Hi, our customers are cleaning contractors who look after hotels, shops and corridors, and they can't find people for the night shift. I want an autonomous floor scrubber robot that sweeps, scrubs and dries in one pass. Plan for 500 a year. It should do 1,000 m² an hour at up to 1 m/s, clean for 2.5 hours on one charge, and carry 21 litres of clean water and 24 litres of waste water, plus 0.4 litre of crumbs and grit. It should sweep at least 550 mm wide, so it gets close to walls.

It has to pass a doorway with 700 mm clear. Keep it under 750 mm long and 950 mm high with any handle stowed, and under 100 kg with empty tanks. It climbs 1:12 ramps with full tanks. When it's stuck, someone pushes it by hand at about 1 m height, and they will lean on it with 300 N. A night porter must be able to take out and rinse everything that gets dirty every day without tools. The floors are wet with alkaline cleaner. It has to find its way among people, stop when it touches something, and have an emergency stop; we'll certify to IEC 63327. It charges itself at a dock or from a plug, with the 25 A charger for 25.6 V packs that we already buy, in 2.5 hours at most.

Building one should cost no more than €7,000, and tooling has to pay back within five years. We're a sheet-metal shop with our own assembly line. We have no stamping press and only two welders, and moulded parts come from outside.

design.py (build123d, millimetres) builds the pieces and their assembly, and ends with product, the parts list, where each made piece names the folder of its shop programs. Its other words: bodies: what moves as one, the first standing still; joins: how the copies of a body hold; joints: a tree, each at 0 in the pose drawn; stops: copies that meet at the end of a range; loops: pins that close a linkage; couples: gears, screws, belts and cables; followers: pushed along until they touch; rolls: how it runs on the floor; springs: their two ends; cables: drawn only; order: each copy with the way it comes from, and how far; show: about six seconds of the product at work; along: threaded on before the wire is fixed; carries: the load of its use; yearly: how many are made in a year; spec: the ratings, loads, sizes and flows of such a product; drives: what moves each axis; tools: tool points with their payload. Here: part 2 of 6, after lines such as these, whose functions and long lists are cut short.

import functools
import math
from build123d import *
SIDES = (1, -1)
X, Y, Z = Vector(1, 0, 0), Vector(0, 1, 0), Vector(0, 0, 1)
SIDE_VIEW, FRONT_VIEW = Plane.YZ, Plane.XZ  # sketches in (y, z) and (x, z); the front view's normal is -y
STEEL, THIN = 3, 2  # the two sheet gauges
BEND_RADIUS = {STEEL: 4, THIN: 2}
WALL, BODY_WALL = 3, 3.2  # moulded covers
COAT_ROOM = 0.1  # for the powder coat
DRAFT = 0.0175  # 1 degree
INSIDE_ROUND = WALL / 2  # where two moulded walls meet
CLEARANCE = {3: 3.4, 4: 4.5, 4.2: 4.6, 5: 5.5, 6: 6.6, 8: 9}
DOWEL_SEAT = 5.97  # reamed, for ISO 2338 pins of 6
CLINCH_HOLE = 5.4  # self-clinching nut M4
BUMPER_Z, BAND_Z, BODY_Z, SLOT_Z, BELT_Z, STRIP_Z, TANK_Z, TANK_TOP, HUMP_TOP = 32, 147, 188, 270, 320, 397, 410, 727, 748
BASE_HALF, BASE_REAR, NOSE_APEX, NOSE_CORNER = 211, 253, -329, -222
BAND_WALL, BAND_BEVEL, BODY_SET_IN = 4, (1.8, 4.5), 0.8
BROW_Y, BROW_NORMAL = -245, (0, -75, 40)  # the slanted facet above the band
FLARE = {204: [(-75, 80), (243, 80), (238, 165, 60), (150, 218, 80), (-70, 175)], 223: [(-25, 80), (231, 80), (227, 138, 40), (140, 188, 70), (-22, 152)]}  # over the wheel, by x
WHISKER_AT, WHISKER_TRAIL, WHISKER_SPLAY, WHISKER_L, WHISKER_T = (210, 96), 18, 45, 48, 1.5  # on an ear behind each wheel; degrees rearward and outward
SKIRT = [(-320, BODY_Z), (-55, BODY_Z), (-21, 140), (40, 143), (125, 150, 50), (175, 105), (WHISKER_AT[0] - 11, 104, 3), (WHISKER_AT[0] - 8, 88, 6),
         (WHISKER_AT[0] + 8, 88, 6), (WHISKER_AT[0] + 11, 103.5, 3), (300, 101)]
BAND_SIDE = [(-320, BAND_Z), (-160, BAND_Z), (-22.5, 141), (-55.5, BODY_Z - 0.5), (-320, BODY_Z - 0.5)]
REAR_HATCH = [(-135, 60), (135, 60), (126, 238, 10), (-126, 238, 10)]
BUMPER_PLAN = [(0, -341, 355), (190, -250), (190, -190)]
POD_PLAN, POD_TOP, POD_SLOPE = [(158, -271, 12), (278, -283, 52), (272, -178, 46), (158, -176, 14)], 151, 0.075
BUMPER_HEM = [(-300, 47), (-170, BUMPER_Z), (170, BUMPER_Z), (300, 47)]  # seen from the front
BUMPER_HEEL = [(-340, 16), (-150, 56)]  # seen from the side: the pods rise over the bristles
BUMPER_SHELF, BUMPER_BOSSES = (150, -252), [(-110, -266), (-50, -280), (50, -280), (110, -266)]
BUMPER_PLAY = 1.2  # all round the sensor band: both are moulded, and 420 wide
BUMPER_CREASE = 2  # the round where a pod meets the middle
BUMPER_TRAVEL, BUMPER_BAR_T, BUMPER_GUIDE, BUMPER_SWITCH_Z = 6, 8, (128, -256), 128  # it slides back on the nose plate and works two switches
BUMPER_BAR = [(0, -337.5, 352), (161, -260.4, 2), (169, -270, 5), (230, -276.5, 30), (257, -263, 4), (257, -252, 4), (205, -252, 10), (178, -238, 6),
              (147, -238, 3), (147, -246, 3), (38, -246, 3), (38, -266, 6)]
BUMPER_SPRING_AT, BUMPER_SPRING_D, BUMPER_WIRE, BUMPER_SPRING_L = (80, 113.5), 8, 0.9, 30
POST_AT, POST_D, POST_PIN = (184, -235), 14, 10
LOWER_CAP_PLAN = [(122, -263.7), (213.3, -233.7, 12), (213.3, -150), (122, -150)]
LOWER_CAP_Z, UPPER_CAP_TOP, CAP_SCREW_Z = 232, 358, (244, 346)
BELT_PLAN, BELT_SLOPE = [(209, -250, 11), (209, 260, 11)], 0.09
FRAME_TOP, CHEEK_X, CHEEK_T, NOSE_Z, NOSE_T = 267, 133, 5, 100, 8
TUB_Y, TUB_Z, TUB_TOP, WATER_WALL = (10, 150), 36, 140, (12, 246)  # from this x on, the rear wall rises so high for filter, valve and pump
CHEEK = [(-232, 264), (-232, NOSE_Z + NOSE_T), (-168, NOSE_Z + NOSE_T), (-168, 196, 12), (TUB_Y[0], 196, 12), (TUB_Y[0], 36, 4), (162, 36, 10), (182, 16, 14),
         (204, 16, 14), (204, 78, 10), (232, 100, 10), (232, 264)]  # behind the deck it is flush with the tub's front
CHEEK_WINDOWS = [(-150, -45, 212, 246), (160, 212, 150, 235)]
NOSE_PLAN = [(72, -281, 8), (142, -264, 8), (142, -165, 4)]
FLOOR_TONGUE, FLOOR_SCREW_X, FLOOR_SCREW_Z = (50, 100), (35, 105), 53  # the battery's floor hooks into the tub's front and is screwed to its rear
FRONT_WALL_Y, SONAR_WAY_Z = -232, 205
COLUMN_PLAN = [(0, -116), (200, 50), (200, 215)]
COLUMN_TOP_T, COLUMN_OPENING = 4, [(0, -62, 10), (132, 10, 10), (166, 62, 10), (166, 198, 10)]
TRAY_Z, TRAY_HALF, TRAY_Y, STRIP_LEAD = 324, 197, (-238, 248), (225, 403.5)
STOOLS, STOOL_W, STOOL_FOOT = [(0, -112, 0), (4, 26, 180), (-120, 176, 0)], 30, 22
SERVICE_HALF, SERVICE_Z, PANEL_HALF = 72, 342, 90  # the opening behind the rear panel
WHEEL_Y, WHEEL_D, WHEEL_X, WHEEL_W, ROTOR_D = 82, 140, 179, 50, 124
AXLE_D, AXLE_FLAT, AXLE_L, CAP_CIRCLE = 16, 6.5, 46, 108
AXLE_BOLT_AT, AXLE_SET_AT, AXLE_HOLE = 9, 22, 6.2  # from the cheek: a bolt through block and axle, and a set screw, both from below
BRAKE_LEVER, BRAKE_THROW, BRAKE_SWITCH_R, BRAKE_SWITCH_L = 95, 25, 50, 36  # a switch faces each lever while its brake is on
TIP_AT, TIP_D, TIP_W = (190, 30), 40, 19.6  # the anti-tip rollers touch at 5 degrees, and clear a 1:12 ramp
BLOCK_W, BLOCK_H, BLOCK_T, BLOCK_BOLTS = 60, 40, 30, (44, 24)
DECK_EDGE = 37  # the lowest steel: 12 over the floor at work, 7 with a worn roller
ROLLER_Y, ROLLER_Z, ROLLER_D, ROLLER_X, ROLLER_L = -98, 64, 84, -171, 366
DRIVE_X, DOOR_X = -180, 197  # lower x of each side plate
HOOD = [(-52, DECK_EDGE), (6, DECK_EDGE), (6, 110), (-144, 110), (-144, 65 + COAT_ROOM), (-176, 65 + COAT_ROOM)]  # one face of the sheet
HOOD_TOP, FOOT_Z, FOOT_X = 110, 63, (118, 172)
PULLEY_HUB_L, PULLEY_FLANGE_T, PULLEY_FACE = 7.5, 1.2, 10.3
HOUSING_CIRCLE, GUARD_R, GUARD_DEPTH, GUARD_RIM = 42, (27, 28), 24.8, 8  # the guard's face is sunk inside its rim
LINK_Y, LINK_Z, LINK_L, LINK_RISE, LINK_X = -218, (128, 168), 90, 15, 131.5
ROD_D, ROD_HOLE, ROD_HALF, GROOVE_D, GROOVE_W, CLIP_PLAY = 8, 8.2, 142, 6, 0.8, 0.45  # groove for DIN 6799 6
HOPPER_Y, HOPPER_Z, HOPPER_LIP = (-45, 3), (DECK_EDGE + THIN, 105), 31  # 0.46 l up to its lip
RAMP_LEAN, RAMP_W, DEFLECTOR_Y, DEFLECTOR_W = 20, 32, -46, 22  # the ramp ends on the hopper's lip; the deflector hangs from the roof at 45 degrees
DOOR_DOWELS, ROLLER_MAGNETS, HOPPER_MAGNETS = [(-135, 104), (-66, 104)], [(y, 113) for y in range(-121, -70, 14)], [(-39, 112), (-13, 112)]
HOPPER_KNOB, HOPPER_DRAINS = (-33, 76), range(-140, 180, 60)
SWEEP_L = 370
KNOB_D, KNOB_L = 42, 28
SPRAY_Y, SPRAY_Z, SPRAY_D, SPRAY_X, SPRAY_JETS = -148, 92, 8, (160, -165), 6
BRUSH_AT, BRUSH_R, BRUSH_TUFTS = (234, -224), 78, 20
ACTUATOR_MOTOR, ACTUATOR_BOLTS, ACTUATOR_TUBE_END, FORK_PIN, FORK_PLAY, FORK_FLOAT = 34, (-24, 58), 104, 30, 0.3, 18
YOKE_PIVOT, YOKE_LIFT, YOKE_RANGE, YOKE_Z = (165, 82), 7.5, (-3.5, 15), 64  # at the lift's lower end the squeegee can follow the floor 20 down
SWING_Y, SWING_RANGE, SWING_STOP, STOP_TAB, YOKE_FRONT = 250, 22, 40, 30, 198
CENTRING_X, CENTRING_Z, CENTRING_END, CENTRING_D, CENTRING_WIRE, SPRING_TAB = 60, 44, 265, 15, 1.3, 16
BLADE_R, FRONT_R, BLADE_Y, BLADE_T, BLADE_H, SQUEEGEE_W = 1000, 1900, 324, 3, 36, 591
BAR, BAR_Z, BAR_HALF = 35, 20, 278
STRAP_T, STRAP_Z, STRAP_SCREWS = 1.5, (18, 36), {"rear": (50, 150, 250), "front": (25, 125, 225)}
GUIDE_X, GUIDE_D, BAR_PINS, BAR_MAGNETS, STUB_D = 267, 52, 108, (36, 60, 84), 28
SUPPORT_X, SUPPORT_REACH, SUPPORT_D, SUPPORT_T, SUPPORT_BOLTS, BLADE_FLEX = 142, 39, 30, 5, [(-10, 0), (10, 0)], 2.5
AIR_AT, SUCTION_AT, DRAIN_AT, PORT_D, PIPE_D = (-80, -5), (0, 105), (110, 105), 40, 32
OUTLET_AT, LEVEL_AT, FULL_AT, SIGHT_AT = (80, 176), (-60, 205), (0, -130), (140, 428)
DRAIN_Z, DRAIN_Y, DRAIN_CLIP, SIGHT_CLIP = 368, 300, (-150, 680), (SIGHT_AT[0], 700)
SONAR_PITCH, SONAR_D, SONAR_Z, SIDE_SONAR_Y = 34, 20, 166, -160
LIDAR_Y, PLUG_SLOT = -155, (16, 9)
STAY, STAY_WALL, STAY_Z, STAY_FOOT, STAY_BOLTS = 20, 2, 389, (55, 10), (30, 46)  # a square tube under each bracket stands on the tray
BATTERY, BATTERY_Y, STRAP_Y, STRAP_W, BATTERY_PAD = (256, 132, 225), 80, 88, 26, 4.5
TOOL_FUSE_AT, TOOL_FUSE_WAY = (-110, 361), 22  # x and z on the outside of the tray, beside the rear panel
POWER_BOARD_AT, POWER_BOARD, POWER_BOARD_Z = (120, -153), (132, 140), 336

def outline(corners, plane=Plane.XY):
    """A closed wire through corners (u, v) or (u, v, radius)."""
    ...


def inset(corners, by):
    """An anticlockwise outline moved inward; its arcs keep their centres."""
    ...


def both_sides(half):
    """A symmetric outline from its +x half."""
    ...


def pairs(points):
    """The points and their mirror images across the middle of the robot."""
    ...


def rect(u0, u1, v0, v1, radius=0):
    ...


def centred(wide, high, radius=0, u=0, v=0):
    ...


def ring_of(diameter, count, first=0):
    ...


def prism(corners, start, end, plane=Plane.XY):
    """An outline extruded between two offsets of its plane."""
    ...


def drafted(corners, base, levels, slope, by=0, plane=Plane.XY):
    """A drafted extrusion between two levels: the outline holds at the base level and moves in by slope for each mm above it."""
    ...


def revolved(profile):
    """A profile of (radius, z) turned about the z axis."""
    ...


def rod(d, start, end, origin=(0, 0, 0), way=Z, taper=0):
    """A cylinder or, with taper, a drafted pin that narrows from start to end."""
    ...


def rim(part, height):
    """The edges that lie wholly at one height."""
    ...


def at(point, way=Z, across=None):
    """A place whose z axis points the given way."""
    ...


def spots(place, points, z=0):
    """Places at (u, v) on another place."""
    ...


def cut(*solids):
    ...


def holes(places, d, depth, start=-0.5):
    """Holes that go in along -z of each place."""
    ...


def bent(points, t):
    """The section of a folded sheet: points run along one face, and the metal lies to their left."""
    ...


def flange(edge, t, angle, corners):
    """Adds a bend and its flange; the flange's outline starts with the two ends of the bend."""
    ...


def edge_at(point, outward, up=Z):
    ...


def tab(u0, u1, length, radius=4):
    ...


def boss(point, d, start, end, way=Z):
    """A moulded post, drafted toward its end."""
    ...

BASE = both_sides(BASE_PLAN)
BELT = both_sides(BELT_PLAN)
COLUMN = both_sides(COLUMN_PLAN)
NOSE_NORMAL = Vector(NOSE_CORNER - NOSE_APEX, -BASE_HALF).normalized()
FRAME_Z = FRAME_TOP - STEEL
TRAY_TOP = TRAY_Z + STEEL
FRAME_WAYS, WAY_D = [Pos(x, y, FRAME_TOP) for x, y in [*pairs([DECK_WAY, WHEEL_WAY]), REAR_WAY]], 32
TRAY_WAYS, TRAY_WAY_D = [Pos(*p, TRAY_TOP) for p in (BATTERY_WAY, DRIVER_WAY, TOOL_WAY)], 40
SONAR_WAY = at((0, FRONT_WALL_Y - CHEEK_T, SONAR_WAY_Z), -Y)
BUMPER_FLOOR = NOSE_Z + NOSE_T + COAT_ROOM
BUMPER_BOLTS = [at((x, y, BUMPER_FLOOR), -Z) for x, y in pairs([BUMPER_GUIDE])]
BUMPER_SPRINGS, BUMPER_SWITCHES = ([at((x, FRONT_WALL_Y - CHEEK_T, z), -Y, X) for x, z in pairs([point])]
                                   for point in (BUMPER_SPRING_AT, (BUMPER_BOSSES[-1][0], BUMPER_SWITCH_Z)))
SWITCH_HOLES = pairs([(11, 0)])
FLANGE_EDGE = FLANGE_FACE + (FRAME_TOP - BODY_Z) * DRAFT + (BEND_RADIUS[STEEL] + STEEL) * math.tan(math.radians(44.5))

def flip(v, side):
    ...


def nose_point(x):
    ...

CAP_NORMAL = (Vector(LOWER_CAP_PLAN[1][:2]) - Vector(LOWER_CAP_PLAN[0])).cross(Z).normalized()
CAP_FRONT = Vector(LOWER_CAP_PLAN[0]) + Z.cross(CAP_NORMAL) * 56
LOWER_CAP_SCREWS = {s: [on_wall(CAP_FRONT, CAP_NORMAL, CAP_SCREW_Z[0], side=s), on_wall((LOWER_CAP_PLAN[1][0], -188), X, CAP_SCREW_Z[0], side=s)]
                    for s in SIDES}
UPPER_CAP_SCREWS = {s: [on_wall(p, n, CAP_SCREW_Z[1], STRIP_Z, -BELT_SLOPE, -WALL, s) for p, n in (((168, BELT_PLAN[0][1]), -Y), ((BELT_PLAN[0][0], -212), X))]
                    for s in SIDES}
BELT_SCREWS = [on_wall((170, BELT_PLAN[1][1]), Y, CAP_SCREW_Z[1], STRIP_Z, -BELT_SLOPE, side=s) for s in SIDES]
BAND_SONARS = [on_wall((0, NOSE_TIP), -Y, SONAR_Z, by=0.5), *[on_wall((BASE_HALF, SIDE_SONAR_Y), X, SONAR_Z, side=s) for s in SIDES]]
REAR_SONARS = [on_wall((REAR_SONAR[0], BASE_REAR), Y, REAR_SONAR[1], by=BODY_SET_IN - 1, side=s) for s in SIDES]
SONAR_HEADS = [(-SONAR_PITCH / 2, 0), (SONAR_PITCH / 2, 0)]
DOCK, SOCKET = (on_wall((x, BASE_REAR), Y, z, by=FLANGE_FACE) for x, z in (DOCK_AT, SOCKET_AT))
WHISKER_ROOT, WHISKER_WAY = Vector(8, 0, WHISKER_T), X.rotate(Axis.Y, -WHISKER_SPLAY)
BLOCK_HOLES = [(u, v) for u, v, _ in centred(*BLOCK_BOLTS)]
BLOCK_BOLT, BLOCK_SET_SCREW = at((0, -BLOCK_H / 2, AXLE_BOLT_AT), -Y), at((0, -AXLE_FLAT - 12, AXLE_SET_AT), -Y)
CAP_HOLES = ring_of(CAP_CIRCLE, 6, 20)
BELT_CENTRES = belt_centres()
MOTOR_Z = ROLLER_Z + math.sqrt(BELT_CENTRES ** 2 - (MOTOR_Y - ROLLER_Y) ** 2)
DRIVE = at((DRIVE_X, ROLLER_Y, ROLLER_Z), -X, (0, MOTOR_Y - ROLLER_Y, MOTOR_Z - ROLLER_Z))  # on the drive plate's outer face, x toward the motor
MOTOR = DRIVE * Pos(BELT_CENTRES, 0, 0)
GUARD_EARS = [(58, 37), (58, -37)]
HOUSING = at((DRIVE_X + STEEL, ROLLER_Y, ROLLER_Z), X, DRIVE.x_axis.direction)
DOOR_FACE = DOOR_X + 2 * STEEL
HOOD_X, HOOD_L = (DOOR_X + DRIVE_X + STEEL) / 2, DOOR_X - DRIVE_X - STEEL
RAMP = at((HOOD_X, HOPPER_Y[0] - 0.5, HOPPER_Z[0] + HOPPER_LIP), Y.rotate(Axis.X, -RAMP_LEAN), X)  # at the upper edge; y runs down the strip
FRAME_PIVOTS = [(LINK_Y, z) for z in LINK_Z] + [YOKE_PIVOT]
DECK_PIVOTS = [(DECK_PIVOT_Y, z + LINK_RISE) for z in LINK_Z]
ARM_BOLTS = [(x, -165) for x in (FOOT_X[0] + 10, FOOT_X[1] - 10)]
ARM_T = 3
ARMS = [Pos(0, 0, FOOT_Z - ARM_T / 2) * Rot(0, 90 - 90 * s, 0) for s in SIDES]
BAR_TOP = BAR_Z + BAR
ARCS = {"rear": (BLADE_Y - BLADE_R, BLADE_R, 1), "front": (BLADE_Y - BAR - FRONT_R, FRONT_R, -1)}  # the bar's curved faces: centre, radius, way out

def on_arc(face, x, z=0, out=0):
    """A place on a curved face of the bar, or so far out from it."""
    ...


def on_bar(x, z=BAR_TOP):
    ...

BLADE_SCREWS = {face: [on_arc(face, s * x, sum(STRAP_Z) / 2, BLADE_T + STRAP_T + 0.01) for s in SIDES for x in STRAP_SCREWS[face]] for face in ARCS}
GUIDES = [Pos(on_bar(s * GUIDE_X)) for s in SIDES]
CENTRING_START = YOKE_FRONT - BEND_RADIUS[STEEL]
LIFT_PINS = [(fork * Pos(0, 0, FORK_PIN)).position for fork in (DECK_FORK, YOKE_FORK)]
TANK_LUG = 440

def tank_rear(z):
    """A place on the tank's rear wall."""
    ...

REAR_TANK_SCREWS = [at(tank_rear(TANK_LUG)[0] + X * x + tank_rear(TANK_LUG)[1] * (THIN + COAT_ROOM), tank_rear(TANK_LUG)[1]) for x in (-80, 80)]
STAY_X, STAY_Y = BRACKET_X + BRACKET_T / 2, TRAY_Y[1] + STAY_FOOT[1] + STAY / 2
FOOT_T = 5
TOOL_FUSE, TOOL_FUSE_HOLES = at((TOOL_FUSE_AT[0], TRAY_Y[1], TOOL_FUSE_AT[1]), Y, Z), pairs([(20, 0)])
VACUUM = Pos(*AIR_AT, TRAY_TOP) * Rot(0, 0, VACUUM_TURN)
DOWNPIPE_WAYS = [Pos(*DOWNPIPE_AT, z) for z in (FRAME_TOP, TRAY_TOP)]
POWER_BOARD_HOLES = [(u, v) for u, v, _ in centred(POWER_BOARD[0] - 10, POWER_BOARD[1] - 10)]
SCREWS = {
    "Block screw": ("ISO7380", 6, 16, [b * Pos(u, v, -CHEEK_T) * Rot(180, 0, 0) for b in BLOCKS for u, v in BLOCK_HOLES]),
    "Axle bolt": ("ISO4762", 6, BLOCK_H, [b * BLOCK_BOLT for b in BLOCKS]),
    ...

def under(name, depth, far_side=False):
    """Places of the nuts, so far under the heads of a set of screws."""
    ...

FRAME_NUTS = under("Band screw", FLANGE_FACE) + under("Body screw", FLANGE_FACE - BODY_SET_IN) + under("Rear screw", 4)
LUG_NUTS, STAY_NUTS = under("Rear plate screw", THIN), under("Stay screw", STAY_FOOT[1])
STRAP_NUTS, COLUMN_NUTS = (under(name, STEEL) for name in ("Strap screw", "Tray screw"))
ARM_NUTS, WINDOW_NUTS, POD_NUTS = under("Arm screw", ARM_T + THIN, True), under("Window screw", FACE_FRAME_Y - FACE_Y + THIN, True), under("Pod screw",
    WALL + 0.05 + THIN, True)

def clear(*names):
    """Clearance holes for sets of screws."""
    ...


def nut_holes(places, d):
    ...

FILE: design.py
def clinch_holes(places):
    holes(places, CLINCH_HOLE, THIN + 0.5)


def socket_way(back):
    """The slot for a camera's plug in the sheet behind it."""
    return back * prism(centred(*PLUG_SLOT, 3), -THIN - 0.5, 0.5)


def tap(*names):
    """Tapped holes for sets of screws, through thin metal."""
    for name in names:
        _, d, length, places = SCREWS[name]
        holes(places, d, length + 1)


# ---------------------------------------------------------------- chassis: one stainless weldment

def make_frame_plate():
    side_x, rear_y = BASE_HALF - FLANGE_EDGE, BASE_REAR - FLANGE_EDGE
    corner, along = nose_point(176) - NOSE_NORMAL * FLANGE_EDGE, Z.cross(NOSE_NORMAL) * 16
    reach = lambda z: FRAME_Z - BEND_RADIUS[STEEL] - z
    with BuildPart() as part:
        add(prism(both_sides([(140, -236), tuple(corner - along)[:2], tuple(corner + along)[:2], (190, -205), (side_x, -198), (side_x, 222), (184, 234),
                              (136, 234), (130, rear_y)]), FRAME_Z, FRAME_TOP))
        for s in SIDES:
            flange(edge_at(flip(corner + Z * FRAME_Z, s), flip(NOSE_NORMAL, s)), STEEL, -89, tab(-16, 16, reach(154)))
            lobed = [(198, 0), (-222, 0), (-222, 28, 4), (78, 28, 6), (82, reach(163), 4), (108, reach(163), 4), (112, 28, 6), (198, 28, 4)]  # the lobe carries the sensor band
            flange(edge_at((s * side_x, 0, FRAME_Z), X * s), STEEL, -89, [(s * c[0], *c[1:]) for c in lobed])
        flange(edge_at((0, rear_y, FRAME_Z), Y), STEEL, -89,  # low on the right for the charging parts, and open on the left for the water parts and the suction hose
               [(-130, 0), (130, 0), (130, reach(238), 4), (90, reach(238), 4), (80, reach(248), 4), (-34, reach(248), 8), (-34, reach(122), 8), (-130, reach(122), 8)])
        cut(prism(centred(BATTERY[0] + 4, BATTERY[1] + 4, 4, 0, BATTERY_Y), FRAME_Z - 1, FRAME_TOP + 1),
            prism(rect(-44, 122, 154, 208, 12), FRAME_Z - 1, FRAME_TOP + 1))  # hoses
        holes(FRAME_WAYS, WAY_D, 4)
        holes(DOWNPIPE_WAYS[:1], TRAY_WAY_D, 4)
        holes([DOCK, SOCKET], 20, 5)
        nut_holes(FRAME_NUTS, 4)
        nut_holes(STRAP_NUTS, 6)
        tap("Actuator screw", "Cap side screw")
        holes([LOWER_CAP_SCREWS[s][0] for s in SIDES], 3, 20)
    return part.part


def make_cheek():
    face = lambda points: [at((CHEEK_T, y, z), X) for y, z in points]
    with BuildPart() as part:
        add(prism(CHEEK, 0, CHEEK_T, SIDE_VIEW))
        cut(*[prism(rect(*window, 10), -1, CHEEK_T + 1, SIDE_VIEW) for window in CHEEK_WINDOWS])
        holes(face(FRAME_PIVOTS), ROD_HOLE, CHEEK_T + 1)
        holes(face([(WHEEL_Y + u, WHEEL_D / 2 + v) for u, v in BLOCK_HOLES]), CLEARANCE[6], CHEEK_T + 1)
        holes(face([(LIFT_PINS[1].Y, LIFT_PINS[1].Z)]), 10, CHEEK_T + 1)  # way in for the lift pin
        holes(face([TIP_AT]), 6.2, CHEEK_T + 1)
        holes(face([(WHEEL_Y + BRAKE_SWITCH_R, WHEEL_D / 2 + u) for u, _ in SWITCH_HOLES]), 3, CHEEK_T + 1)
        cut(face([(WHEEL_Y, WHEEL_D / 2)])[0] * rod(AXLE_D + 0.3, -CHEEK_T - 1, 1) & prism(centred(20, 200), WHEEL_D / 2 - AXLE_FLAT - 0.15, WHEEL_D))  # keys the axle
    return part.part


def make_nose_plate():
    with BuildPart() as part:
        add(prism(both_sides(NOSE_PLAN), NOSE_Z, NOSE_Z + NOSE_T))
        tap("Castor screw")
        cut(*[prism(rect(x - 5, x + 5, -320, y + BUMPER_TRAVEL + 5, 4), NOSE_Z - 1, NOSE_Z + NOSE_T + 1) for x, y in BUMPER_BOSSES])  # room for screw heads
        cut(*[prism(centred(8.4, 8 + BUMPER_TRAVEL, 4, x, y + BUMPER_TRAVEL / 2), NOSE_Z - 1, NOSE_Z + NOSE_T + 1) for x, y in pairs([BUMPER_GUIDE])])
    return part.part


def make_front_wall():
    """Ties the cheeks together over the castor."""
    with BuildPart() as part:
        add(prism(rect(-CHEEK_X - CHEEK_T, CHEEK_X + CHEEK_T, NOSE_Z + NOSE_T, FRAME_Z), -FRONT_WALL_Y, CHEEK_T - FRONT_WALL_Y, FRONT_VIEW))
        holes([SONAR_WAY], 16, CHEEK_T + 1)
        holes(BUMPER_SPRINGS, DOWEL_SEAT, CHEEK_T + 1)
        tap("Switch screw")
    return part.part


def make_tub_front():
    y, (near, far) = TUB_Y[0], FLOOR_TONGUE
    with BuildPart() as part:
        add(prism(rect(-CHEEK_X, CHEEK_X, TUB_Z - 5, TUB_TOP), -y - STEEL, -y, FRONT_VIEW))
        cut(*[prism(centred(far - near + 1, STEEL + 0.5, 0, s * (near + far) / 2, TUB_Z + STEEL / 2 + 0.25), -y - STEEL - 1, 1 - y, FRONT_VIEW) for s in SIDES])
    return part.part


def make_tub():
    """The wall behind the battery."""
    rear, (step, top) = TUB_Y[1], WATER_WALL
    foot = TUB_Z + STEEL + BEND_RADIUS[STEEL] + 1
    with BuildPart() as part:
        add(prism([(-CHEEK_X, foot), (CHEEK_X, foot), (CHEEK_X, top), (step, top), (step, TUB_TOP, 8), (-CHEEK_X, TUB_TOP)], -rear, STEEL - rear, FRONT_VIEW))
        tap("Water screw", "Battery floor screw")
    return part.part


def make_battery_floor():
    """With the robot on a stand and its screws out, the battery is let down on it; the leads reach so far, and nothing else comes off."""
    (front, rear), (near, far), half = TUB_Y, FLOOR_TONGUE, CHEEK_X - 0.5
    edge = front + STEEL + 0.5
    with BuildPart() as part:
        add(prism(bent([(front, TUB_Z), (rear + STEEL, TUB_Z), (rear + STEEL, FLOOR_SCREW_Z + 9)], STEEL), -half, half, SIDE_VIEW))
        cut(*[prism(rect(x0, x1, 0, edge, 0.8), TUB_Z - 1, TUB_Z + STEEL + 1) for x0, x1 in ((-half - 5, -far), (-near, near), (far, half + 5))])
        holes([Pos(x, BATTERY_Y, TUB_Z + STEEL) for x in (-90, 0, 90)], 12, 4)  # drains
        clear("Battery floor screw", "Battery screw")
    return part.part


def make_column_wall():
    with BuildPart() as part:
        add(prism(bent([*COLUMN[3:], *COLUMN[:3]], STEEL), FRAME_TOP, BELT_Z))
    return part.part


def make_column_back():
    half, y = COLUMN_PLAN[-1]
    with BuildPart() as part:
        add(prism(rect(STEEL - half, half - STEEL, y - STEEL, y), FRAME_TOP, BELT_Z))
    return part.part


def make_column_top():
    with BuildPart() as part:
        add(prism(inset([(x, y, 9) for x, y in COLUMN], 1.5), BELT_Z, TRAY_Z))
        cut(prism(both_sides(COLUMN_OPENING), BELT_Z - 1, TRAY_Z + 1))
        nut_holes(COLUMN_NUTS, 6)
        holes(DOWNPIPE_WAYS[1:], 45, COLUMN_TOP_T + STEEL + 1)
        holes(under("Unit screw", FOOT_T + STEEL), 7, COLUMN_TOP_T + 1)  # room for the tips of the screws above
    return part.part


def make_battery_strap():
    with BuildPart() as part:
        add(prism(centred(318, STRAP_W, 5, 0, STRAP_Y), FRAME_TOP, FRAME_TOP + STEEL))
        clear("Strap screw")
    return part.part


def make_battery_pad():
    """Under the strap, squeezed to 3."""
    with BuildPart() as part:
        add(prism(centred(220, STRAP_W - 2, 2), 0, BATTERY_PAD))
    return part.part


BLOCK_THREAD = 14


def make_axle_block():
    with BuildPart() as part:
        add(prism(centred(BLOCK_W, BLOCK_H), 0, BLOCK_T))
        holes([Pos(0, 0, BLOCK_T)], AXLE_D, BLOCK_T + 1)
        cut(rod(AXLE_D + 2, 0, 2, (0, 0, BLOCK_T + 0.5), -Z, 1), rod(AXLE_D + 2, 0, 2, (0, 0, -0.5), Z, 1))  # lead-ins
        holes([at((u, v, 0), -Z) for u, v in BLOCK_HOLES], 6, BLOCK_THREAD)
        holes([at((0, -BLOCK_H / 2, AXLE_SET_AT), -Y)], 8, BLOCK_H / 2 - 3)
        holes([BLOCK_BOLT], CLEARANCE[6], BLOCK_H / 2)
        holes([BLOCK_BOLT], 6, BLOCK_H + 1)
    return part.part


TIP_ROLLER = [(4.05, 0), (9, 0), (9, 1), (TIP_D / 2 - 1, 1), (TIP_D / 2, 2), (TIP_D / 2, TIP_W - 1), (TIP_D / 2 - 1, TIP_W), (4.05, TIP_W)]


def make_tip_roller():
    return make_turned(TIP_ROLLER)


TRAY_OPENINGS = [(SUCTION_AT[0], 122, 46, 72), (*OUTLET_AT, 20, 20)]


def make_tray():
    back = BEND_RADIUS[STEEL] + STEEL
    half, (front, rear), high = TRAY_HALF - back, (TRAY_Y[0] + back, TRAY_Y[1] - back), TANK_Z - TRAY_Z - back
    with BuildPart() as part:
        add(prism(both_sides([(half - 3, front), (half, front + 3), (half, rear - 3), (half - 3, rear)]), TRAY_Z, TRAY_TOP))
        for s in SIDES:
            flange(edge_at((s * half, (front + rear) / 2, TRAY_Z), X * s), STEEL, 90, tab((front - rear) / 2 + 3, (rear - front) / 2 - 3, high, 2))
        for y, way in ((front, -Y), (rear, Y)):
            flange(edge_at((0, y, TRAY_Z), way), STEEL, 90, tab(3 - half, half - 3, high, 2))
        cut(*[prism(centred(wide, long, wide / 2, x, y), TRAY_Z - 1, TRAY_TOP + 1) for x, y, wide, long in TRAY_OPENINGS])
        cut(*[prism(notch, -TRAY_Y[1] - 1, 1 + STEEL - TRAY_Y[1], FRONT_VIEW) for notch in (  # open above, so that the tank comes off with its drain pipe
            rect(-SERVICE_HALF, SERVICE_HALF, SERVICE_Z, TANK_Z + 20, 8), centred(PIPE_D + 2, 100, PIPE_D / 2, DRAIN_AT[0], DRAIN_Z + 49 - PIPE_D / 2))])
        holes([*TRAY_WAYS, DOWNPIPE_WAYS[1]], TRAY_WAY_D, 4)
        holes([Pos(0, LIDAR_Y, TRAY_TOP)], 54, 4)
        holes([VACUUM], 76, 4)  # cooling air of the vacuum motor
        holes([at((TRAY_HALF, *STRIP_LEAD), X)], 6, 4)  # lead of the light strip
        holes(spots(Pos(*POWER_BOARD_AT, TRAY_TOP), POWER_BOARD_HOLES), 4.2, 4)  # clinch standoffs
        clear("Tray screw")
        nut_holes(LUG_NUTS, 4)
        nut_holes(STAY_NUTS, 6)
        holes([TOOL_FUSE], TOOL_FUSE_WAY, 4)
        tap("Unit screw", "Face frame screw", "Belt screw", "Tool fuse screw")
        holes([p for s in SIDES for p in UPPER_CAP_SCREWS[s]], 3, 20)
    return part.part


def make_tank_stool():
    high = TANK_Z - TRAY_TOP - COAT_ROOM
    with BuildPart() as part:
        add(prism(bent([(STOOL_FOOT / 2, high), (-STOOL_FOOT / 2, high), (-STOOL_FOOT / 2, 0), (STOOL_FOOT / 2, 0)], THIN), -STOOL_W / 2, STOOL_W / 2,
                  SIDE_VIEW))
    return part.part


def make_rear_panel():
    """Ties the rear of the tank to the tray. Behind it lie the fuses, the battery plug, the loom plug and the hose tails."""
    wall, normal = tank_rear(TANK_LUG)
    up = X.cross(normal)
    knee = wall - up * ((wall.Z - 408) / up.Z)
    with BuildPart() as part:
        add(prism(bent([tuple(wall + up * 12)[1:], tuple(knee)[1:], (TRAY_Y[1], 397), (TRAY_Y[1], SERVICE_Z - 5)], THIN), -PANEL_HALF, PANEL_HALF, SIDE_VIEW))
        holes(REAR_TANK_SCREWS, CLEARANCE[5], 3)
        clear("Rear plate screw")
    return part.part


# ---------------------------------------------------------------- covers of the base

@functools.cache
def body_form(by=0):
    """The lower body before its skirt is trimmed."""
    top = SLOT_Z - min(by, WALL)
    form = drafted(BASE, BODY_Z, (80, top), DRAFT, BODY_SET_IN + by)
    form = form.fillet(5 - by, rim(form, top)).split(Plane((0, BROW_Y, SLOT_Z), z_dir=BROW_NORMAL).offset(-by), Keep.BOTTOM)
    form = form.fillet(max(4 - by, INSIDE_ROUND), max(form.faces(), key=lambda f: f.normal_at().dot(Vector(BROW_NORMAL))).edges())
    side = lambda x: Plane((x - by * (1 if x > BASE_HALF else 0.8) + DRAFT * SKIRT[2][1], 0, 0), Y, X + Z * DRAFT)
    flare = Solid.make_loft([outline([(y, z if z > 80 else 85, r) for y, z, r in inset(corners, by * 1.3)], side(x)) for x, corners in FLARE.items()], True)
    return form.fuse(flare, flare.mirror(Plane.YZ)).clean().solid()


def under_skirt():
    return prism([*SKIRT, (SKIRT[-1][0], 40), (SKIRT[0][0], 40)], -300, 300, SIDE_VIEW).fuse(prism(REAR_HATCH, -320, -215, FRONT_VIEW)).clean()


def column_opening(start, end):
    return prism(inset([(x, y, 4) for x, y in COLUMN], -4), start, end)


def make_lower_body(drilled=True):
    with BuildPart() as part:
        add(body_form())
        cut(body_form(BODY_WALL), under_skirt(), column_opening(SLOT_Z - WALL - 1, SLOT_Z + 1))
        if drilled:
            clear("Body screw", "Cap screw", "Cap side screw", "Whisker screw")
            holes([p for s in REAR_SONARS for p in spots(s, SONAR_HEADS)], SONAR_D, 6)
    return part.part


def make_whisker_terminal():
    with BuildPart() as part:
        add([rod(13, 0, WHISKER_T), prism(rect(0, 9, -2, 2), 0, WHISKER_T), rod(4, 0, 9, WHISKER_ROOT, WHISKER_WAY)])
        cut(rod(CLEARANCE[5], -1, 3), rod(WHISKER_T + 0.1, 2, 10, WHISKER_ROOT, WHISKER_WAY))
    return part.part


def band_form(by=0, top=200):
    return drafted(BASE, BODY_Z, (130, top), DRAFT, by)


def make_sensor_band(drilled=True):
    with BuildPart() as part:
        top = BAND_SIDE[-1][1]
        levels = [(0, 130), (0, top - BAND_BEVEL[1]), (BAND_BEVEL[0], top)]
        add(Solid.make_loft([outline(inset(BASE, by + (z - BODY_Z) * DRAFT), Plane.XY.offset(z)) for by, z in levels], True))
        cut(band_form(BAND_WALL))
        add(prism(BAND_SIDE, -250, 250, SIDE_VIEW), mode=Mode.INTERSECT)
        if drilled:
            clear("Band screw")
            holes([p for s in BAND_SONARS for p in spots(s, SONAR_HEADS)], SONAR_D, 7, -2)
    return part.part


@functools.cache
def bumper_form(by=0):
    middle = drafted(both_sides(BUMPER_PLAN), BAND_Z, (10, BAND_Z - 0.5 - by), 1.2 * DRAFT, by)
    middle = middle.fillet(4.5 - by, rim(middle, BAND_Z - 0.5 - by))
    pod = drafted(POD_PLAN, POD_TOP, (10, POD_TOP - by), POD_SLOPE, by)
    pod = pod.fillet(8 - by, rim(pod, POD_TOP - by))
    pods = [pod, pod.mirror(Plane.YZ)]
    form = middle.fuse(*pods).clean().solid()
    return form if by else form.fillet(BUMPER_CREASE, [e for e in new_edges(middle, *pods, combined=form) if e.center().Z > BUMPER_Z])

def under_bumper():
    return prism([*BUMPER_HEM, (300, -40), (-300, -40)], 100, 400,
                 FRONT_VIEW).fuse(prism([*BUMPER_HEEL, (-150, -40), (-340, -40)], -300, 300, SIDE_VIEW)).clean()


def bumper_bay():
    """The room that the base takes inside the bumper when this is pushed back; a shelf reaches in under the band."""
    half, y = BUMPER_SHELF
    plan = [(x, y - BUMPER_TRAVEL, r) for x, y, r in BASE]
    return drafted(plan, BODY_Z, (0, 200), DRAFT, -BUMPER_PLAY).cut(prism(rect(-half, half, -340, y), -1, 201)).solid()


BUMPER_DRAIN = (0, -270)  # drilled where the sprue stood


def make_bumper(drilled=True):
    floor = BUMPER_FLOOR + BUMPER_BAR_T
    with BuildPart() as part:
        add(bumper_form())
        cut(bumper_form(WALL), under_bumper(), bumper_bay())
        for x, y in BUMPER_BOSSES:
            boss((x, y, floor), 8.4, floor - BAND_Z + 2, 0, -Z)
            add(drafted(centred(2.2, 17, 0, x, y - 10), BAND_Z, (floor + 1, BAND_Z - 2), -DRAFT / 2) & bumper_form(1))  # ties the post to the wall
        cut(*[rod(3.5, floor, floor + 25, p, taper=DRAFT * 0.55) for p in BUMPER_BOSSES])
        if drilled:
            holes([Pos(*BUMPER_DRAIN, BAND_Z)], 8, WALL + 1)
    return part.part


def make_bumper_bar():
    """Backs the shell out to the pods, so that a knock goes into steel and not into the posts"""
    top, seat = BUMPER_FLOOR + BUMPER_BAR_T, BUMPER_SPRINGS[0].position.Y - BUMPER_SPRING_L
    with BuildPart() as part:
        add(prism(both_sides(BUMPER_BAR), BUMPER_FLOOR, top))
        cut(*[prism(rect(x - 5, x + 5, seat, FRONT_WALL_Y, 0.8), BUMPER_FLOOR - 1, top + 1) for x, _ in pairs([BUMPER_SPRING_AT])])
        holes(BUMPER_BOLTS, 6, BUMPER_BAR_T + 1)
        clear("Bumper screw")
    return part.part


def make_bumper_spring():
    """A pair of them holds the bumper forward with 27 N"""
    return make_ring(BUMPER_SPRING_D - 2 * BUMPER_WIRE, BUMPER_SPRING_D, 0, BUMPER_SPRING_L)


def lower_cap_form(by=0):
    return drafted(LOWER_CAP_PLAN, BODY_Z, (LOWER_CAP_Z - 20, SLOT_Z + WALL - min(by, WALL - 0.1)), DRAFT, by)


def lower_cap_keep():
    """The part of the corner that the cap covers: it narrows downward."""
    return Solid.make_loft([outline([(x, -290), (250, -290), (250, y), (186, y), (x, -226 + (x - 146) / 3)], Plane.XY.offset(z))
                            for x, y, z in ((169, -179, LOWER_CAP_Z), (128, -171, 305))], True)


def make_lower_cap(side, drilled=True):
    with BuildPart() as part:
        add(lower_cap_form())
        fillet(rim(part.part, SLOT_Z + WALL), 2)
        hollow = lower_cap_form(WALL)
        cut(hollow.fillet(INSIDE_ROUND, hollow.faces().sort_by(Axis.Z)[-1].edges()))
        along = Z.cross(CAP_NORMAL)
        for step in (-4.5, 4.5):  # two ribs beside the front screw bear on the body
            rib = at(CAP_FRONT + along * step, Z, along) * drafted(centred(1.6, 24), SLOT_Z, (CAP_SCREW_Z[0] - 6, SLOT_Z + 1), -DRAFT * 0.55)
            add((rib & lower_cap_form(1)) - band_form(BODY_SET_IN - 0.03, SLOT_Z + WALL))
        add(lower_cap_keep(), mode=Mode.INTERSECT)
        holes([Pos(*POST_AT, SLOT_Z + WALL)], POST_PIN, WALL)
        if drilled:
            holes(LOWER_CAP_SCREWS[1], CLEARANCE[3], 5)
        if side < 0:
            mirror(about=Plane.YZ, mode=Mode.REPLACE)
    return part.part


@functools.cache
def belt_form(by=0):
    form = drafted(BELT, STRIP_Z, (BELT_Z + by, STRIP_Z + 20), -BELT_SLOPE, by)
    return form.fillet(4 - by, rim(form, BELT_Z + by))


def upper_cap_keep():
    """It narrows upward."""
    return Solid.make_loft([outline([(x, -290), (250, -290), (250, y), (182, y), (x, -222)], Plane.XY.offset(z))
                            for x, y, z in ((147, -190, 290), (152, -196, UPPER_CAP_TOP))], True)


def make_upper_cap(side, drilled=True):
    with BuildPart() as part:
        add(belt_form(-WALL))
        cut(belt_form())
        add(upper_cap_keep(), mode=Mode.INTERSECT)
        holes([Pos(*POST_AT, BELT_Z + 1)], POST_PIN, WALL + 2)
        if drilled:
            holes(UPPER_CAP_SCREWS[1], CLEARANCE[3], 5)
        if side < 0:
            mirror(about=Plane.YZ, mode=Mode.REPLACE)
    return part.part


POST_L = BELT_Z - SLOT_Z - 0.4
POST = [(0, 0), (POST_PIN / 2 - 0.55, 0), (POST_PIN / 2 - 0.05, 0.5), (POST_PIN / 2 - 0.05, WALL - 0.2), (POST_D / 2, WALL - 0.2),
        (POST_D / 2, POST_L - WALL + 0.2),
        (POST_PIN / 2 - 0.05, POST_L - WALL + 0.2), (POST_PIN / 2 - 0.05, POST_L - 0.5), (POST_PIN / 2 - 0.55, POST_L), (0, POST_L)]


def make_turned(profile):
    with BuildPart() as part:
        with BuildSketch(Plane.XZ):
            Polygon(*profile, align=None)
        revolve(axis=Axis.Z)
    return part.part


def make_slot_post():
    return make_turned(POST)


def rear_notch():
    """For rear panel, drain pipe and tool fuses and, above them, the feet of the stays"""
    half, low, wide, step = DRAIN_AT[0] + PIPE_D / 2 + 3, SERVICE_Z - 7, STAY_X - STAY / 2 + STAY_FOOT[0] + 2, STAY_Z - 3
    return prism(both_sides([(half, low, 4), (half + 2, step, 3), (wide, step, 3), (wide + 1, STRIP_Z + 10)]), -300, -240, FRONT_VIEW)


def make_belt_cover(drilled=True):
    with BuildPart() as part:
        add(belt_form())
        split(bisect_by=Plane.XY.offset(STRIP_Z), keep=Keep.BOTTOM)
        cut(belt_form(WALL), column_opening(BELT_Z - 1, BELT_Z + WALL + 1), rear_notch())
        for place in [*BELT_SCREWS, *UPPER_CAP_SCREWS[1], *UPPER_CAP_SCREWS[-1]]:  # two ribs beside each screw bear on the tray
            p, n = place.position, place.z_axis.direction
            for step in (-2.9, 2.9):
                if abs(n.X) > abs(n.Y):
                    plan = centred(10, 1.6, 0, math.copysign(TRAY_HALF + 5, p.X), p.Y + step)
                else:
                    plan = centred(1.6, 10, 0, p.X + step, TRAY_Y[p.Y > 0] + math.copysign(5, p.Y))
                add(drafted(plan, BELT_Z + 10, (BELT_Z + 1, CAP_SCREW_Z[1] + 8), DRAFT * 0.55, 0.05) & belt_form(1))
        holes([Pos(0, LIDAR_Y, BELT_Z + WALL)], 54, WALL + 1)
        if drilled:
            clear("Belt screw", "Cap screw")
    return part.part


WHEEL_CAP = [(0, 12.5), (41, 12.5, 6), (61.5, 3.5), (64.8, 3.5, 1), (65, 0), (60.5, 0), (40.6, 10, 4), (0, 10)]  # 5 inside the tread, which wears


def make_wheel_cap():
    with BuildPart() as part:
        add(revolved(WHEEL_CAP))
        for u, v in CAP_HOLES:
            add(rod(10.4, 0, 9, (u, v, 0), Z, -DRAFT) & revolved([(0, 0), (61, 0), (61, 3), (41, 11.5), (0, 11.5)]))
            cut(rod(6.4, 2.5, 14, (u, v, 0), Z, -DRAFT))
        holes(spots(Pos(0, 0, 3), CAP_HOLES), CLEARANCE[3], 4)
    return part.part



def make_deck_hood():
    left, right = DOOR_X, DRIVE_X + STEEL
    with BuildPart() as part:
        add(prism(bent(HOOD, THIN), right, left, SIDE_VIEW))
        for x0, x1 in ((-FOOT_X[0], FOOT_X[0]), (right - 1, -FOOT_X[1]), (FOOT_X[1], left + 1)):  # leaves two feet for the brush arms
            cut(prism(rect(x0, x1, FOOT_Z - 5, FOOT_Z + 7), 135, 180, FRONT_VIEW))
        clinch_holes(ARM_NUTS)
        holes([Pos(x, sum(HOPPER_Y) / 2, HOPPER_Z[0]) for x in HOPPER_DRAINS], 10, THIN + 1)
        holes([jet * Pos(0, 0, THIN) for jet in spray_jets()], 6, THIN + 0.5)  # the jets reach the roller through these
    return part.part


def make_strip(wide):
    with BuildPart() as part:
        add(prism(rect(-HOOD_L / 2, HOOD_L / 2, 0, wide), -THIN, 0))
    return part.part


def make_deck_ramp():
    """It lies close behind the roller and opens away from it: what the roller throws low slides up it into the hopper's mouth."""
    return make_strip(RAMP_W)


def make_deflector():
    """Turns what the roller throws steeply back into the hopper."""
    return make_strip(DEFLECTOR_W)


SWEEP_PLACE = RAMP * Pos(0, RAMP_W, 0)


def make_sweep_lip():
    """Its steel core grips the ramp's edge. The lip stays clear of the floor and leads what the roller throws onto the ramp."""
    jaws = [(-8, 0.3 - THIN), (0, 0.3 - THIN), (0, -0.3), (-8, -0.3)]
    with BuildPart() as part:
        add(prism([(-8, 1.5), (1.5, 1.5), (9.4, -5.6), (9, -6.5), (1.5, -THIN - 1.5), (-8, -THIN - 1.5), *jaws], -SWEEP_L / 2, SWEEP_L / 2, SIDE_VIEW))
    return part.part


def make_drive_plate():
    with BuildPart() as part:
        add(prism([(-148, DECK_EDGE, 8), (8, DECK_EDGE, 4), (8, 120, 10), (-12, MOTOR_Z + 34, 26), (-80, MOTOR_Z + 34, 26),
                   (-112, 140, 10), (-148, 116, 6)], DRIVE_X, DRIVE_X + STEEL, SIDE_VIEW))
        holes([DRIVE], 24, 4)
        for place, d in ((MOTOR, 25), *((p, CLEARANCE[4]) for p in SCREWS["Motor screw"][3])):  # slots to tension the belt
            cut(place * prism(centred(d + 3, d, d / 2), -4, 1))
        clear("Housing screw")
        tap("Guard screw")
    return part.part


def door_spots(points, x=DOOR_FACE):
    return [at((x, y, z), X) for y, z in points]


def make_door_plate():
    """The deck's left wall, in magnetic stainless steel: roller and hopper come out through it."""
    with BuildPart() as part:
        add(prism(rect(-148, 8, DECK_EDGE, 124, 2), DOOR_X, DOOR_X + STEEL, SIDE_VIEW))
        half = ROLLER_D / 2 + 0.5
        cut(prism([(ROLLER_Y - half, 20), (ROLLER_Y + half, 20), (ROLLER_Y + half, ROLLER_Z + half, half), (ROLLER_Y - half, ROLLER_Z + half, half)],
                  DOOR_X - 1, DOOR_FACE, SIDE_VIEW),
            prism(rect(HOPPER_Y[0] - 0.5, HOPPER_Y[1] + 0.5, 20, HOPPER_Z[1] + 0.5, 1), DOOR_X - 1, DOOR_FACE, SIDE_VIEW))
        holes(door_spots(DOOR_DOWELS), 6.2, 7)
    return part.part


def make_roller_door():
    with BuildPart() as part:
        add(prism(rect(-146, -58, 38, 123, 10), DOOR_X + STEEL, DOOR_FACE, SIDE_VIEW))
        holes(door_spots(DOOR_DOWELS), DOWEL_SEAT, 4)
        holes(door_spots(ROLLER_MAGNETS), 10.2, 4)
        clear("Roller knob screw")
    return part.part


def make_hopper_door():
    with BuildPart() as part:
        add(prism(rect(-56, 6, 38, 123, 6), DOOR_X + STEEL, DOOR_FACE, SIDE_VIEW))
        holes(door_spots(HOPPER_MAGNETS), 10.2, 4)
        clear("Hopper knob screw")
    return part.part


HOPPER_WALL = 2


def hopper_form(by=0):
    """A tray whose left wall meets its door at the height of the knob."""
    plan = rect(DRIVE_X + STEEL + 2, DOOR_X + STEEL - 0.25 + (HOPPER_Z[1] - HOPPER_KNOB[1]) * DRAFT * 0.55, *HOPPER_Y, 5)
    form = drafted(plan, HOPPER_Z[1], (HOPPER_Z[0] + by, HOPPER_Z[1] + 10), -DRAFT * 0.55, by)
    return form.fillet(4 - by, rim(form, HOPPER_Z[0] + by))


def above_hopper():
    """All above the rim, which is low toward the roller."""
    front, top, lip = HOPPER_Y[0], HOPPER_Z[1], HOPPER_Z[0] + HOPPER_LIP
    return prism([(front - 60, lip), (front + 3, lip), (front + 9, top), (60, top), (60, 160), (front - 60, 160)], -260, 280, SIDE_VIEW)


def make_hopper(drilled=True):
    with BuildPart() as part:
        add(hopper_form())
        cut(hopper_form(HOPPER_WALL), above_hopper())
        holes([Pos(x, sum(HOPPER_Y) / 2, HOPPER_Z[0] + HOPPER_WALL) for x in HOPPER_DRAINS], 3, 4)  # water drains from the debris
        if drilled:
            clear("Hopper knob screw")
    return part.part


KNOB = [(2.75, 0), (9.5, 0), (10, 13, 12), (KNOB_D / 2 - 0.1, KNOB_L - 3), (KNOB_D / 2, KNOB_L), (KNOB_D / 2 - 3, KNOB_L), (7, 15, 13), (6.6, WALL),
        (2.75, WALL)]


def make_knob():
    with BuildPart() as part:
        add(revolved(KNOB))
    return part.part


def make_deck_bracket():
    y, top = DECK_PIVOTS[1]
    with BuildPart() as part:
        add(prism([(y - 9, HOOD_TOP), (y + 36, HOOD_TOP), (y + 9, top + 11, 8), (y - 11, top + 11, 8)], 0, CHEEK_T, SIDE_VIEW))
        holes([at((CHEEK_T, *p), X) for p in DECK_PIVOTS], ROD_HOLE, CHEEK_T + 1)
    return part.part


BUSH_D = 10


def make_deck_link():
    """One of the two parallel links, about its pivot on the chassis."""
    web, half = (26, 64), 10
    with BuildPart() as part:
        add(prism(bent([(LINK_X, -half), (LINK_X, 21), (-LINK_X, 21), (-LINK_X, -half)], STEEL), -LINK_L - half, half, FRONT_VIEW))
        add(prism([(-half, -half, half), (LINK_L + half, -half, half), (LINK_L + half, half, half), (web[1], half, 1.5), (web[1], 30), (web[0], 30),
                   (web[0], half, 1.5), (-half, half, half)], -140, 140, SIDE_VIEW), mode=Mode.INTERSECT)
        holes([at((LINK_X, y, 0), X) for y in (0, LINK_L)], BUSH_D, 2 * LINK_X + 1)
    return part.part


GROOVE_Z = CHEEK_X + CHEEK_T + CLIP_PLAY
ROD_END = [(ROD_D / 2, GROOVE_Z), (GROOVE_D / 2, GROOVE_Z), (GROOVE_D / 2, GROOVE_Z + GROOVE_W), (ROD_D / 2, GROOVE_Z + GROOVE_W), (ROD_D / 2, ROD_HALF - 0.6),
           (ROD_D / 2 - 0.6, ROD_HALF), (0, ROD_HALF)]


def make_pivot_rod():
    return make_turned([(r, -z) for r, z in ROD_END[::-1]] + ROD_END)


def make_lift_fork(room):
    """The tool hangs on the actuator's pin by the tops of the slots; room: how far the pin can go on below them."""
    top = FORK_PIN + 11
    with BuildPart() as part:
        add(prism(bent([(-16, top), (-16, 0), (16, 0), (16, top)], THIN), -15, 15, FRONT_VIEW))
        cut(prism(rect(-8, 8, FORK_PIN - 3 - room, FORK_PIN + 3, 1), -20, 20, SIDE_VIEW))
    return part.part


def make_deck_fork():
    """The actuator's sprung rod presses the deck down, and lets it ride over bumps."""
    return make_lift_fork(FORK_PLAY)


def make_squeegee_fork():
    """At work the pin stands a third down the slots, and the squeegee floats on the floor by its own weight, 20 down and 40 up."""
    return make_lift_fork(FORK_FLOAT)


HOUSING_L = 25
BEARING_HOUSING = [(14.4, 0), (26, 0), (26, 5), (17, 5), (17, HOUSING_L - 0.5), (16.5, HOUSING_L), (9, HOUSING_L), (9, 23), (13, 23), (13, 16), (14, 16),
                   (14, 0.4)]  # two 6001 and a 15 x 26 x 7 seal


def make_bearing_housing():
    with BuildPart() as part:
        add(make_turned(BEARING_HOUSING))
        holes(spots(Pos(0, 0, 5), ring_of(HOUSING_CIRCLE, 4, 45)), 4, 6)
    return part.part


DOG_Z = 52
DOG_PIN = HOUSING.inverse() * at(HOUSING.position + X * DOG_Z + Y * 7.5, Y)
ROLLER_SHAFT = [(0, -24), (4.49, -24), (4.99, -23.5), (4.99, -4), (5.5, -4), (6.005, -3.5), (6.005, 16), (7, 16), (7.5, 17), (7.5, 60), (4.5, 64), (0, 64)]  # from the drive plate's inner face


SCREW_SEAT, SEAT_POINT = (5.5, 1), 2.15  # the drilled dimple of the pulley's set screw: diameter, depth of the screw's tip and of the drill's point


def shaft_seat():
    return HOUSING.inverse() * PULLEY_PLACES[0] * at((ROLLER_SHAFT[2][0], 0, PULLEY_HUB_L / 2), X)


def make_roller_shaft():
    with BuildPart() as part:
        add(make_turned(ROLLER_SHAFT))
        r = SCREW_SEAT[0] / 2
        cut(shaft_seat() * revolved([(0, -SEAT_POINT), (r, 0.6 * r - SEAT_POINT), (r, 0.5), (0, 0.5)]))
        holes([DOG_PIN], DOWEL_SEAT, 17)
    return part.part


IDLER_STUB = [(2.5, 0), (11, 0), (11, 4), (7.5, 4), (7.5, 8), (6.005, 8), (6.005, 15.5), (5.5, 16), (2.5, 16)]
IDLER_HUB = [(14.4, 6), (17.95, 6), (17.95, 24), (16, 28), (0, 28), (0, 19), (12, 19), (12, 16), (13.99, 16), (13.99, 6.4)]


def make_idler_stub():
    return make_turned(IDLER_STUB)


def make_idler_hub():
    return make_turned(IDLER_HUB)


def guard_form(by=0):
    (large, small), c = GUARD_R, BELT_CENTRES
    lean = math.tan(math.asin((large - small) / c))
    wide = lambda u: large * math.hypot(1, lean) - u * lean
    plan = [(-large, -wide(-large), large - 0.01), (c + small, -wide(c + small), small - 0.01), (c + small, wide(c + small), small - 0.01),
            (-large, wide(-large), large - 0.01)]
    form = drafted([(u, v, r - 1) for u, v, r in plan], 0, (-5 * bool(by), GUARD_DEPTH - by), DRAFT, by)
    return form.fillet(max(3 - by, 1), rim(form, GUARD_DEPTH - by))


def make_belt_guard():
    with BuildPart() as part:
        add(guard_form())
        add([prism(centred(14, 18, 5, u, v - math.copysign(3, v)), 0, 2) for u, v in GUARD_EARS])
        cut(guard_form(2), guard_form(GUARD_RIM).translate(Z * 2 * GUARD_RIM).split(Plane.XY.offset(GUARD_DEPTH - 0.6), Keep.TOP))
        holes(spots(Pos(0, 0, 2), GUARD_EARS), CLEARANCE[3], 3)
    return part.part


SPRAY_BEND, SPRAY_TOP, SPRAY_WALL, SPRAY_JET = 18, 140, 1, 0.8
SPRAY_PATH = [(SPRAY_X[0], SPRAY_Y, SPRAY_TOP), (SPRAY_X[0], SPRAY_Y, SPRAY_Z), (SPRAY_X[1], SPRAY_Y, SPRAY_Z)]


def spray_jets():
    first, last = SPRAY_X[0] - SPRAY_BEND - 4, SPRAY_X[1] + 18
    return [at((first + (last - first) * k / (SPRAY_JETS - 1), SPRAY_Y + SPRAY_D / 2, SPRAY_Z), Y) for k in range(SPRAY_JETS)]


def make_spray_bar():
    with BuildPart() as part:
        with BuildLine():
            FilletPolyline(*SPRAY_PATH, radius=SPRAY_BEND)
        with BuildSketch(Plane(SPRAY_PATH[0])):
            Circle(SPRAY_D / 2)
            Circle(SPRAY_D / 2 - SPRAY_WALL, mode=Mode.SUBTRACT)
        sweep()
        holes(spray_jets(), SPRAY_JET, 3)
    return part.part


def make_brush_arm():
    """Turned over, it serves the other side."""
    x, y = BRUSH_AT
    with BuildPart() as part:
        add(prism([(FOOT_X[0], -156, 4), (FOOT_X[0], -178, 8), (x - 26, y - 23, 12), (x + 17, y - 23, 16), (x + 17, y + 23, 16), (x - 36, y + 23, 10),
                   (FOOT_X[1], -156, 4)], -ARM_T / 2, ARM_T / 2))
        holes([Pos(x, y, ARM_T / 2)], 12.4, 4)
        holes([ARMS[0].inverse() * p for p in SCREWS["Gear motor screw"][3][:3]], CLEARANCE[3], 4)
        holes(spots(Pos(0, 0, ARM_T / 2), ARM_BOLTS), CLEARANCE[4], 4)
    return part.part


# ---------------------------------------------------------------- squeegee

def make_yoke():
    y, z = YOKE_PIVOT
    front, rear = YOKE_FRONT, SWING_Y + 27
    with BuildPart() as part:
        add(prism(bent([(-LINK_X, z + 10), (-LINK_X, YOKE_Z), (LINK_X, YOKE_Z), (LINK_X, z + 10)], STEEL), -rear, 10 - y, FRONT_VIEW))
        add(prism([(y - 10, z - 10, 10), (front, z - 10, 0.8), (front, YOKE_Z - 5), (rear, YOKE_Z - 5), (rear, z + 10, 6), (y - 10, z + 10, 10)], -140, 140,
                  SIDE_VIEW), mode=Mode.INTERSECT)
        holes([at((LINK_X, y, z), X)], BUSH_D, 2 * LINK_X + 1)
        holes([Pos(0, SWING_Y, YOKE_Z + STEEL)], BUSH_D, 4)
        reach = Vector(STOP_TAB / 2, -SWING_STOP).rotate(Axis.Z, SWING_RANGE).X
        cut(prism(rect(-reach, reach, SWING_Y - SWING_STOP - 4, SWING_Y - SWING_STOP + 13, 1), YOKE_Z - 1, YOKE_Z + 4))  # its ends stop the carrier's tab
        for s in SIDES:  # the centring springs hook into these
            flange(edge_at((s * CENTRING_X, front, YOKE_Z), -Y), STEEL, -90, tab(-SPRING_TAB / 2, SPRING_TAB / 2, YOKE_Z - CENTRING_Z + 2, 3))
        holes([at((s * CENTRING_X, CENTRING_START, CENTRING_Z), Y) for s in SIDES], 3, 4)
    return part.part


def make_carrier():
    """Magnetic stainless steel. The bar hangs on it by its magnets, and two cones take the drag; at about 100 N on a tip they lever the bar off"""
    top, nose = BAR_TOP + STEEL, SWING_Y - SWING_STOP + BEND_RADIUS[STEEL] + STEEL
    side, wing = CENTRING_X - BEND_RADIUS[STEEL] - STEEL / 2, BAR_PINS + 12
    with BuildPart() as part:
        add(prism(both_sides([(STOP_TAB / 2, nose), (STOP_TAB / 2, nose + 5, 1), (30, nose + 5, 6), (side, 256, 6), (side, 289, 2), (wing, 289, 8),
                              (wing, 316, 8), (18, 322, 3), (18, 286, 16)]), BAR_TOP, top))
        flange(edge_at((0, nose, BAR_TOP), -Y), STEEL, 90, tab(-STOP_TAB / 2, STOP_TAB / 2, 10, 2))  # swing stop
        for s in SIDES:  # the centring springs hook into these
            flange(edge_at((s * side, CENTRING_END + SPRING_TAB / 2, BAR_TOP), X * s), STEEL, -90, tab(-SPRING_TAB / 2, SPRING_TAB / 2, 14, 1))
        holes([at((s * (CENTRING_X + STEEL / 2), CENTRING_END + 4.5, CENTRING_Z), X * s) for s in SIDES], 3, 4)
        holes([Pos(0, SWING_Y, top)], 6.2, 4)
        holes([Pos(on_bar(s * BAR_PINS, top)) for s in SIDES], 10.2, 4)
    return part.part


BAR_PIN = [(0, -7), (2.5, -7), (3, -6.5), (3, 0), (5, 0), (5, 0.3), (2.3, STEEL), (0, STEEL)]


def make_bar_pin():
    return make_turned(BAR_PIN)


def make_centring_spring():
    """A pair of them pulls the squeegee straight, with 1.3 N m at full swing"""
    return make_ring(CENTRING_D - 2 * CENTRING_WIRE, CENTRING_D, 0, CENTRING_END - CENTRING_START)


def make_support_plate():
    with BuildPart() as part:
        add(prism(both_sides([(18, -8, 5), (18, 8, 5), (10, SUPPORT_REACH + 10, 8)]), 0, SUPPORT_T))
        holes(spots(Pos(0, 0, SUPPORT_T), SUPPORT_BOLTS), CLEARANCE[4], SUPPORT_T + 1)
        holes([Pos(0, SUPPORT_REACH, SUPPORT_T)], 8, SUPPORT_T + 1)
    return part.part


SUPPORT_STEM = (21, 51)


def make_support_fork():
    """Screwed up or down in its plate, it sets how far the blades bend."""
    top = SUPPORT_STEM[0]
    with BuildPart() as part:
        add(prism([(-8.5, -7), (-6.5, -7), (-6.5, top - 3), (6.5, top - 3), (6.5, -7), (8.5, -7), (8.5, top, 2), (-8.5, top, 2)], -8, 8, FRONT_VIEW))
        add([rod(8, *SUPPORT_STEM), rod(5, -10, 10, way=X)])
    return part.part


def make_support_wheel():
    with BuildPart() as part:
        add(at((0, 0, 0), X) * revolved(rect(2.55, SUPPORT_D / 2, -6.3, 6.3, 1)))
    return part.part


SWING_FLOAT = 0.4  # end play of the swing pivot, less the coats
THRUST_DISC = [c[:2] for c in rect(5.2, 25, 0, YOKE_Z - BAR_TOP - STEEL - SWING_FLOAT)]


def make_thrust_disc():
    return make_turned(THRUST_DISC)


def strip_on(face, near, far, z0, z1, half, middle=0):
    """A curved strip that lies from near to far off a face of the bar, and reaches half to each side of its middle."""
    centre, radius, way = ARCS[face]
    angle, turn = (math.degrees(math.asin(x / radius)) for x in (half, middle))
    section = Face(outline(rect(*sorted(centre + radius + way * out for out in (near, far)), z0, z1), SIDE_VIEW))
    axis = Axis((0, centre, 0), Z)
    return Solid.revolve(section.rotate(axis, -angle - turn), 2 * angle, axis)


def bar_plan():
    """The ends and the middle of each face: the blades close in toward the tips."""
    return {face: [tuple(on_arc(face, x).position)[:2] for x in (-BAR_HALF, 0, BAR_HALF)] for face in ARCS}


STUB_SEAT, MAGNET_SEAT, PIN_SEAT, GUIDE_THREAD, BLADE_THREAD = (STUB_D + 0.1, 12), (20.1, 5), (DOWEL_SEAT, 7), 13, 9.5


def make_squeegee_bar():
    rear, front = bar_plan().values()
    with BuildPart() as part:
        with BuildSketch(Plane.XY.offset(BAR_Z)):
            with BuildLine():
                ThreePointArc(*rear)
                ThreePointArc(*front)
                Line(rear[0], front[0])
                Line(rear[2], front[2])
            make_face()
        extrude(amount=BAR, dir=Z)
        holes([Pos(on_bar(0))], STUB_D - 2 * STUB_WALL, BAR + 1)
        holes([Pos(on_bar(0))], *STUB_SEAT)
        holes([Pos(on_bar(s * x)) for s in SIDES for x in BAR_MAGNETS], *MAGNET_SEAT)
        holes([Pos(on_bar(s * BAR_PINS)) for s in SIDES], PIN_SEAT[0], PIN_SEAT[1] + 4)
        holes(GUIDES, 6, GUIDE_THREAD)
        holes([p for s in SIDES for p in spots(Pos(on_bar(s * SUPPORT_X)), SUPPORT_BOLTS)], 4, BLADE_THREAD)
        holes([p for places in BLADE_SCREWS.values() for p in places], 4, BLADE_T + STRAP_T + BLADE_THREAD)
    return part.part


NOTCHES, NOTCH = (60, 140, 220), (6, 7)
BLADE_HALF = {"rear": SQUEEGEE_W / 2 - 1, "front": BAR_HALF}


def make_blade(face):
    with BuildPart() as part:
        add(strip_on(face, 0, BLADE_T, 0, BLADE_H, BLADE_HALF[face]))
        if face == "front":
            cut(*[strip_on(face, -1, BLADE_T + 1, -1, NOTCH[1], NOTCH[0] / 2, s * x) for s in SIDES for x in NOTCHES])  # they let the water in
        holes(BLADE_SCREWS[face], CLEARANCE[4], 6)
    return part.part
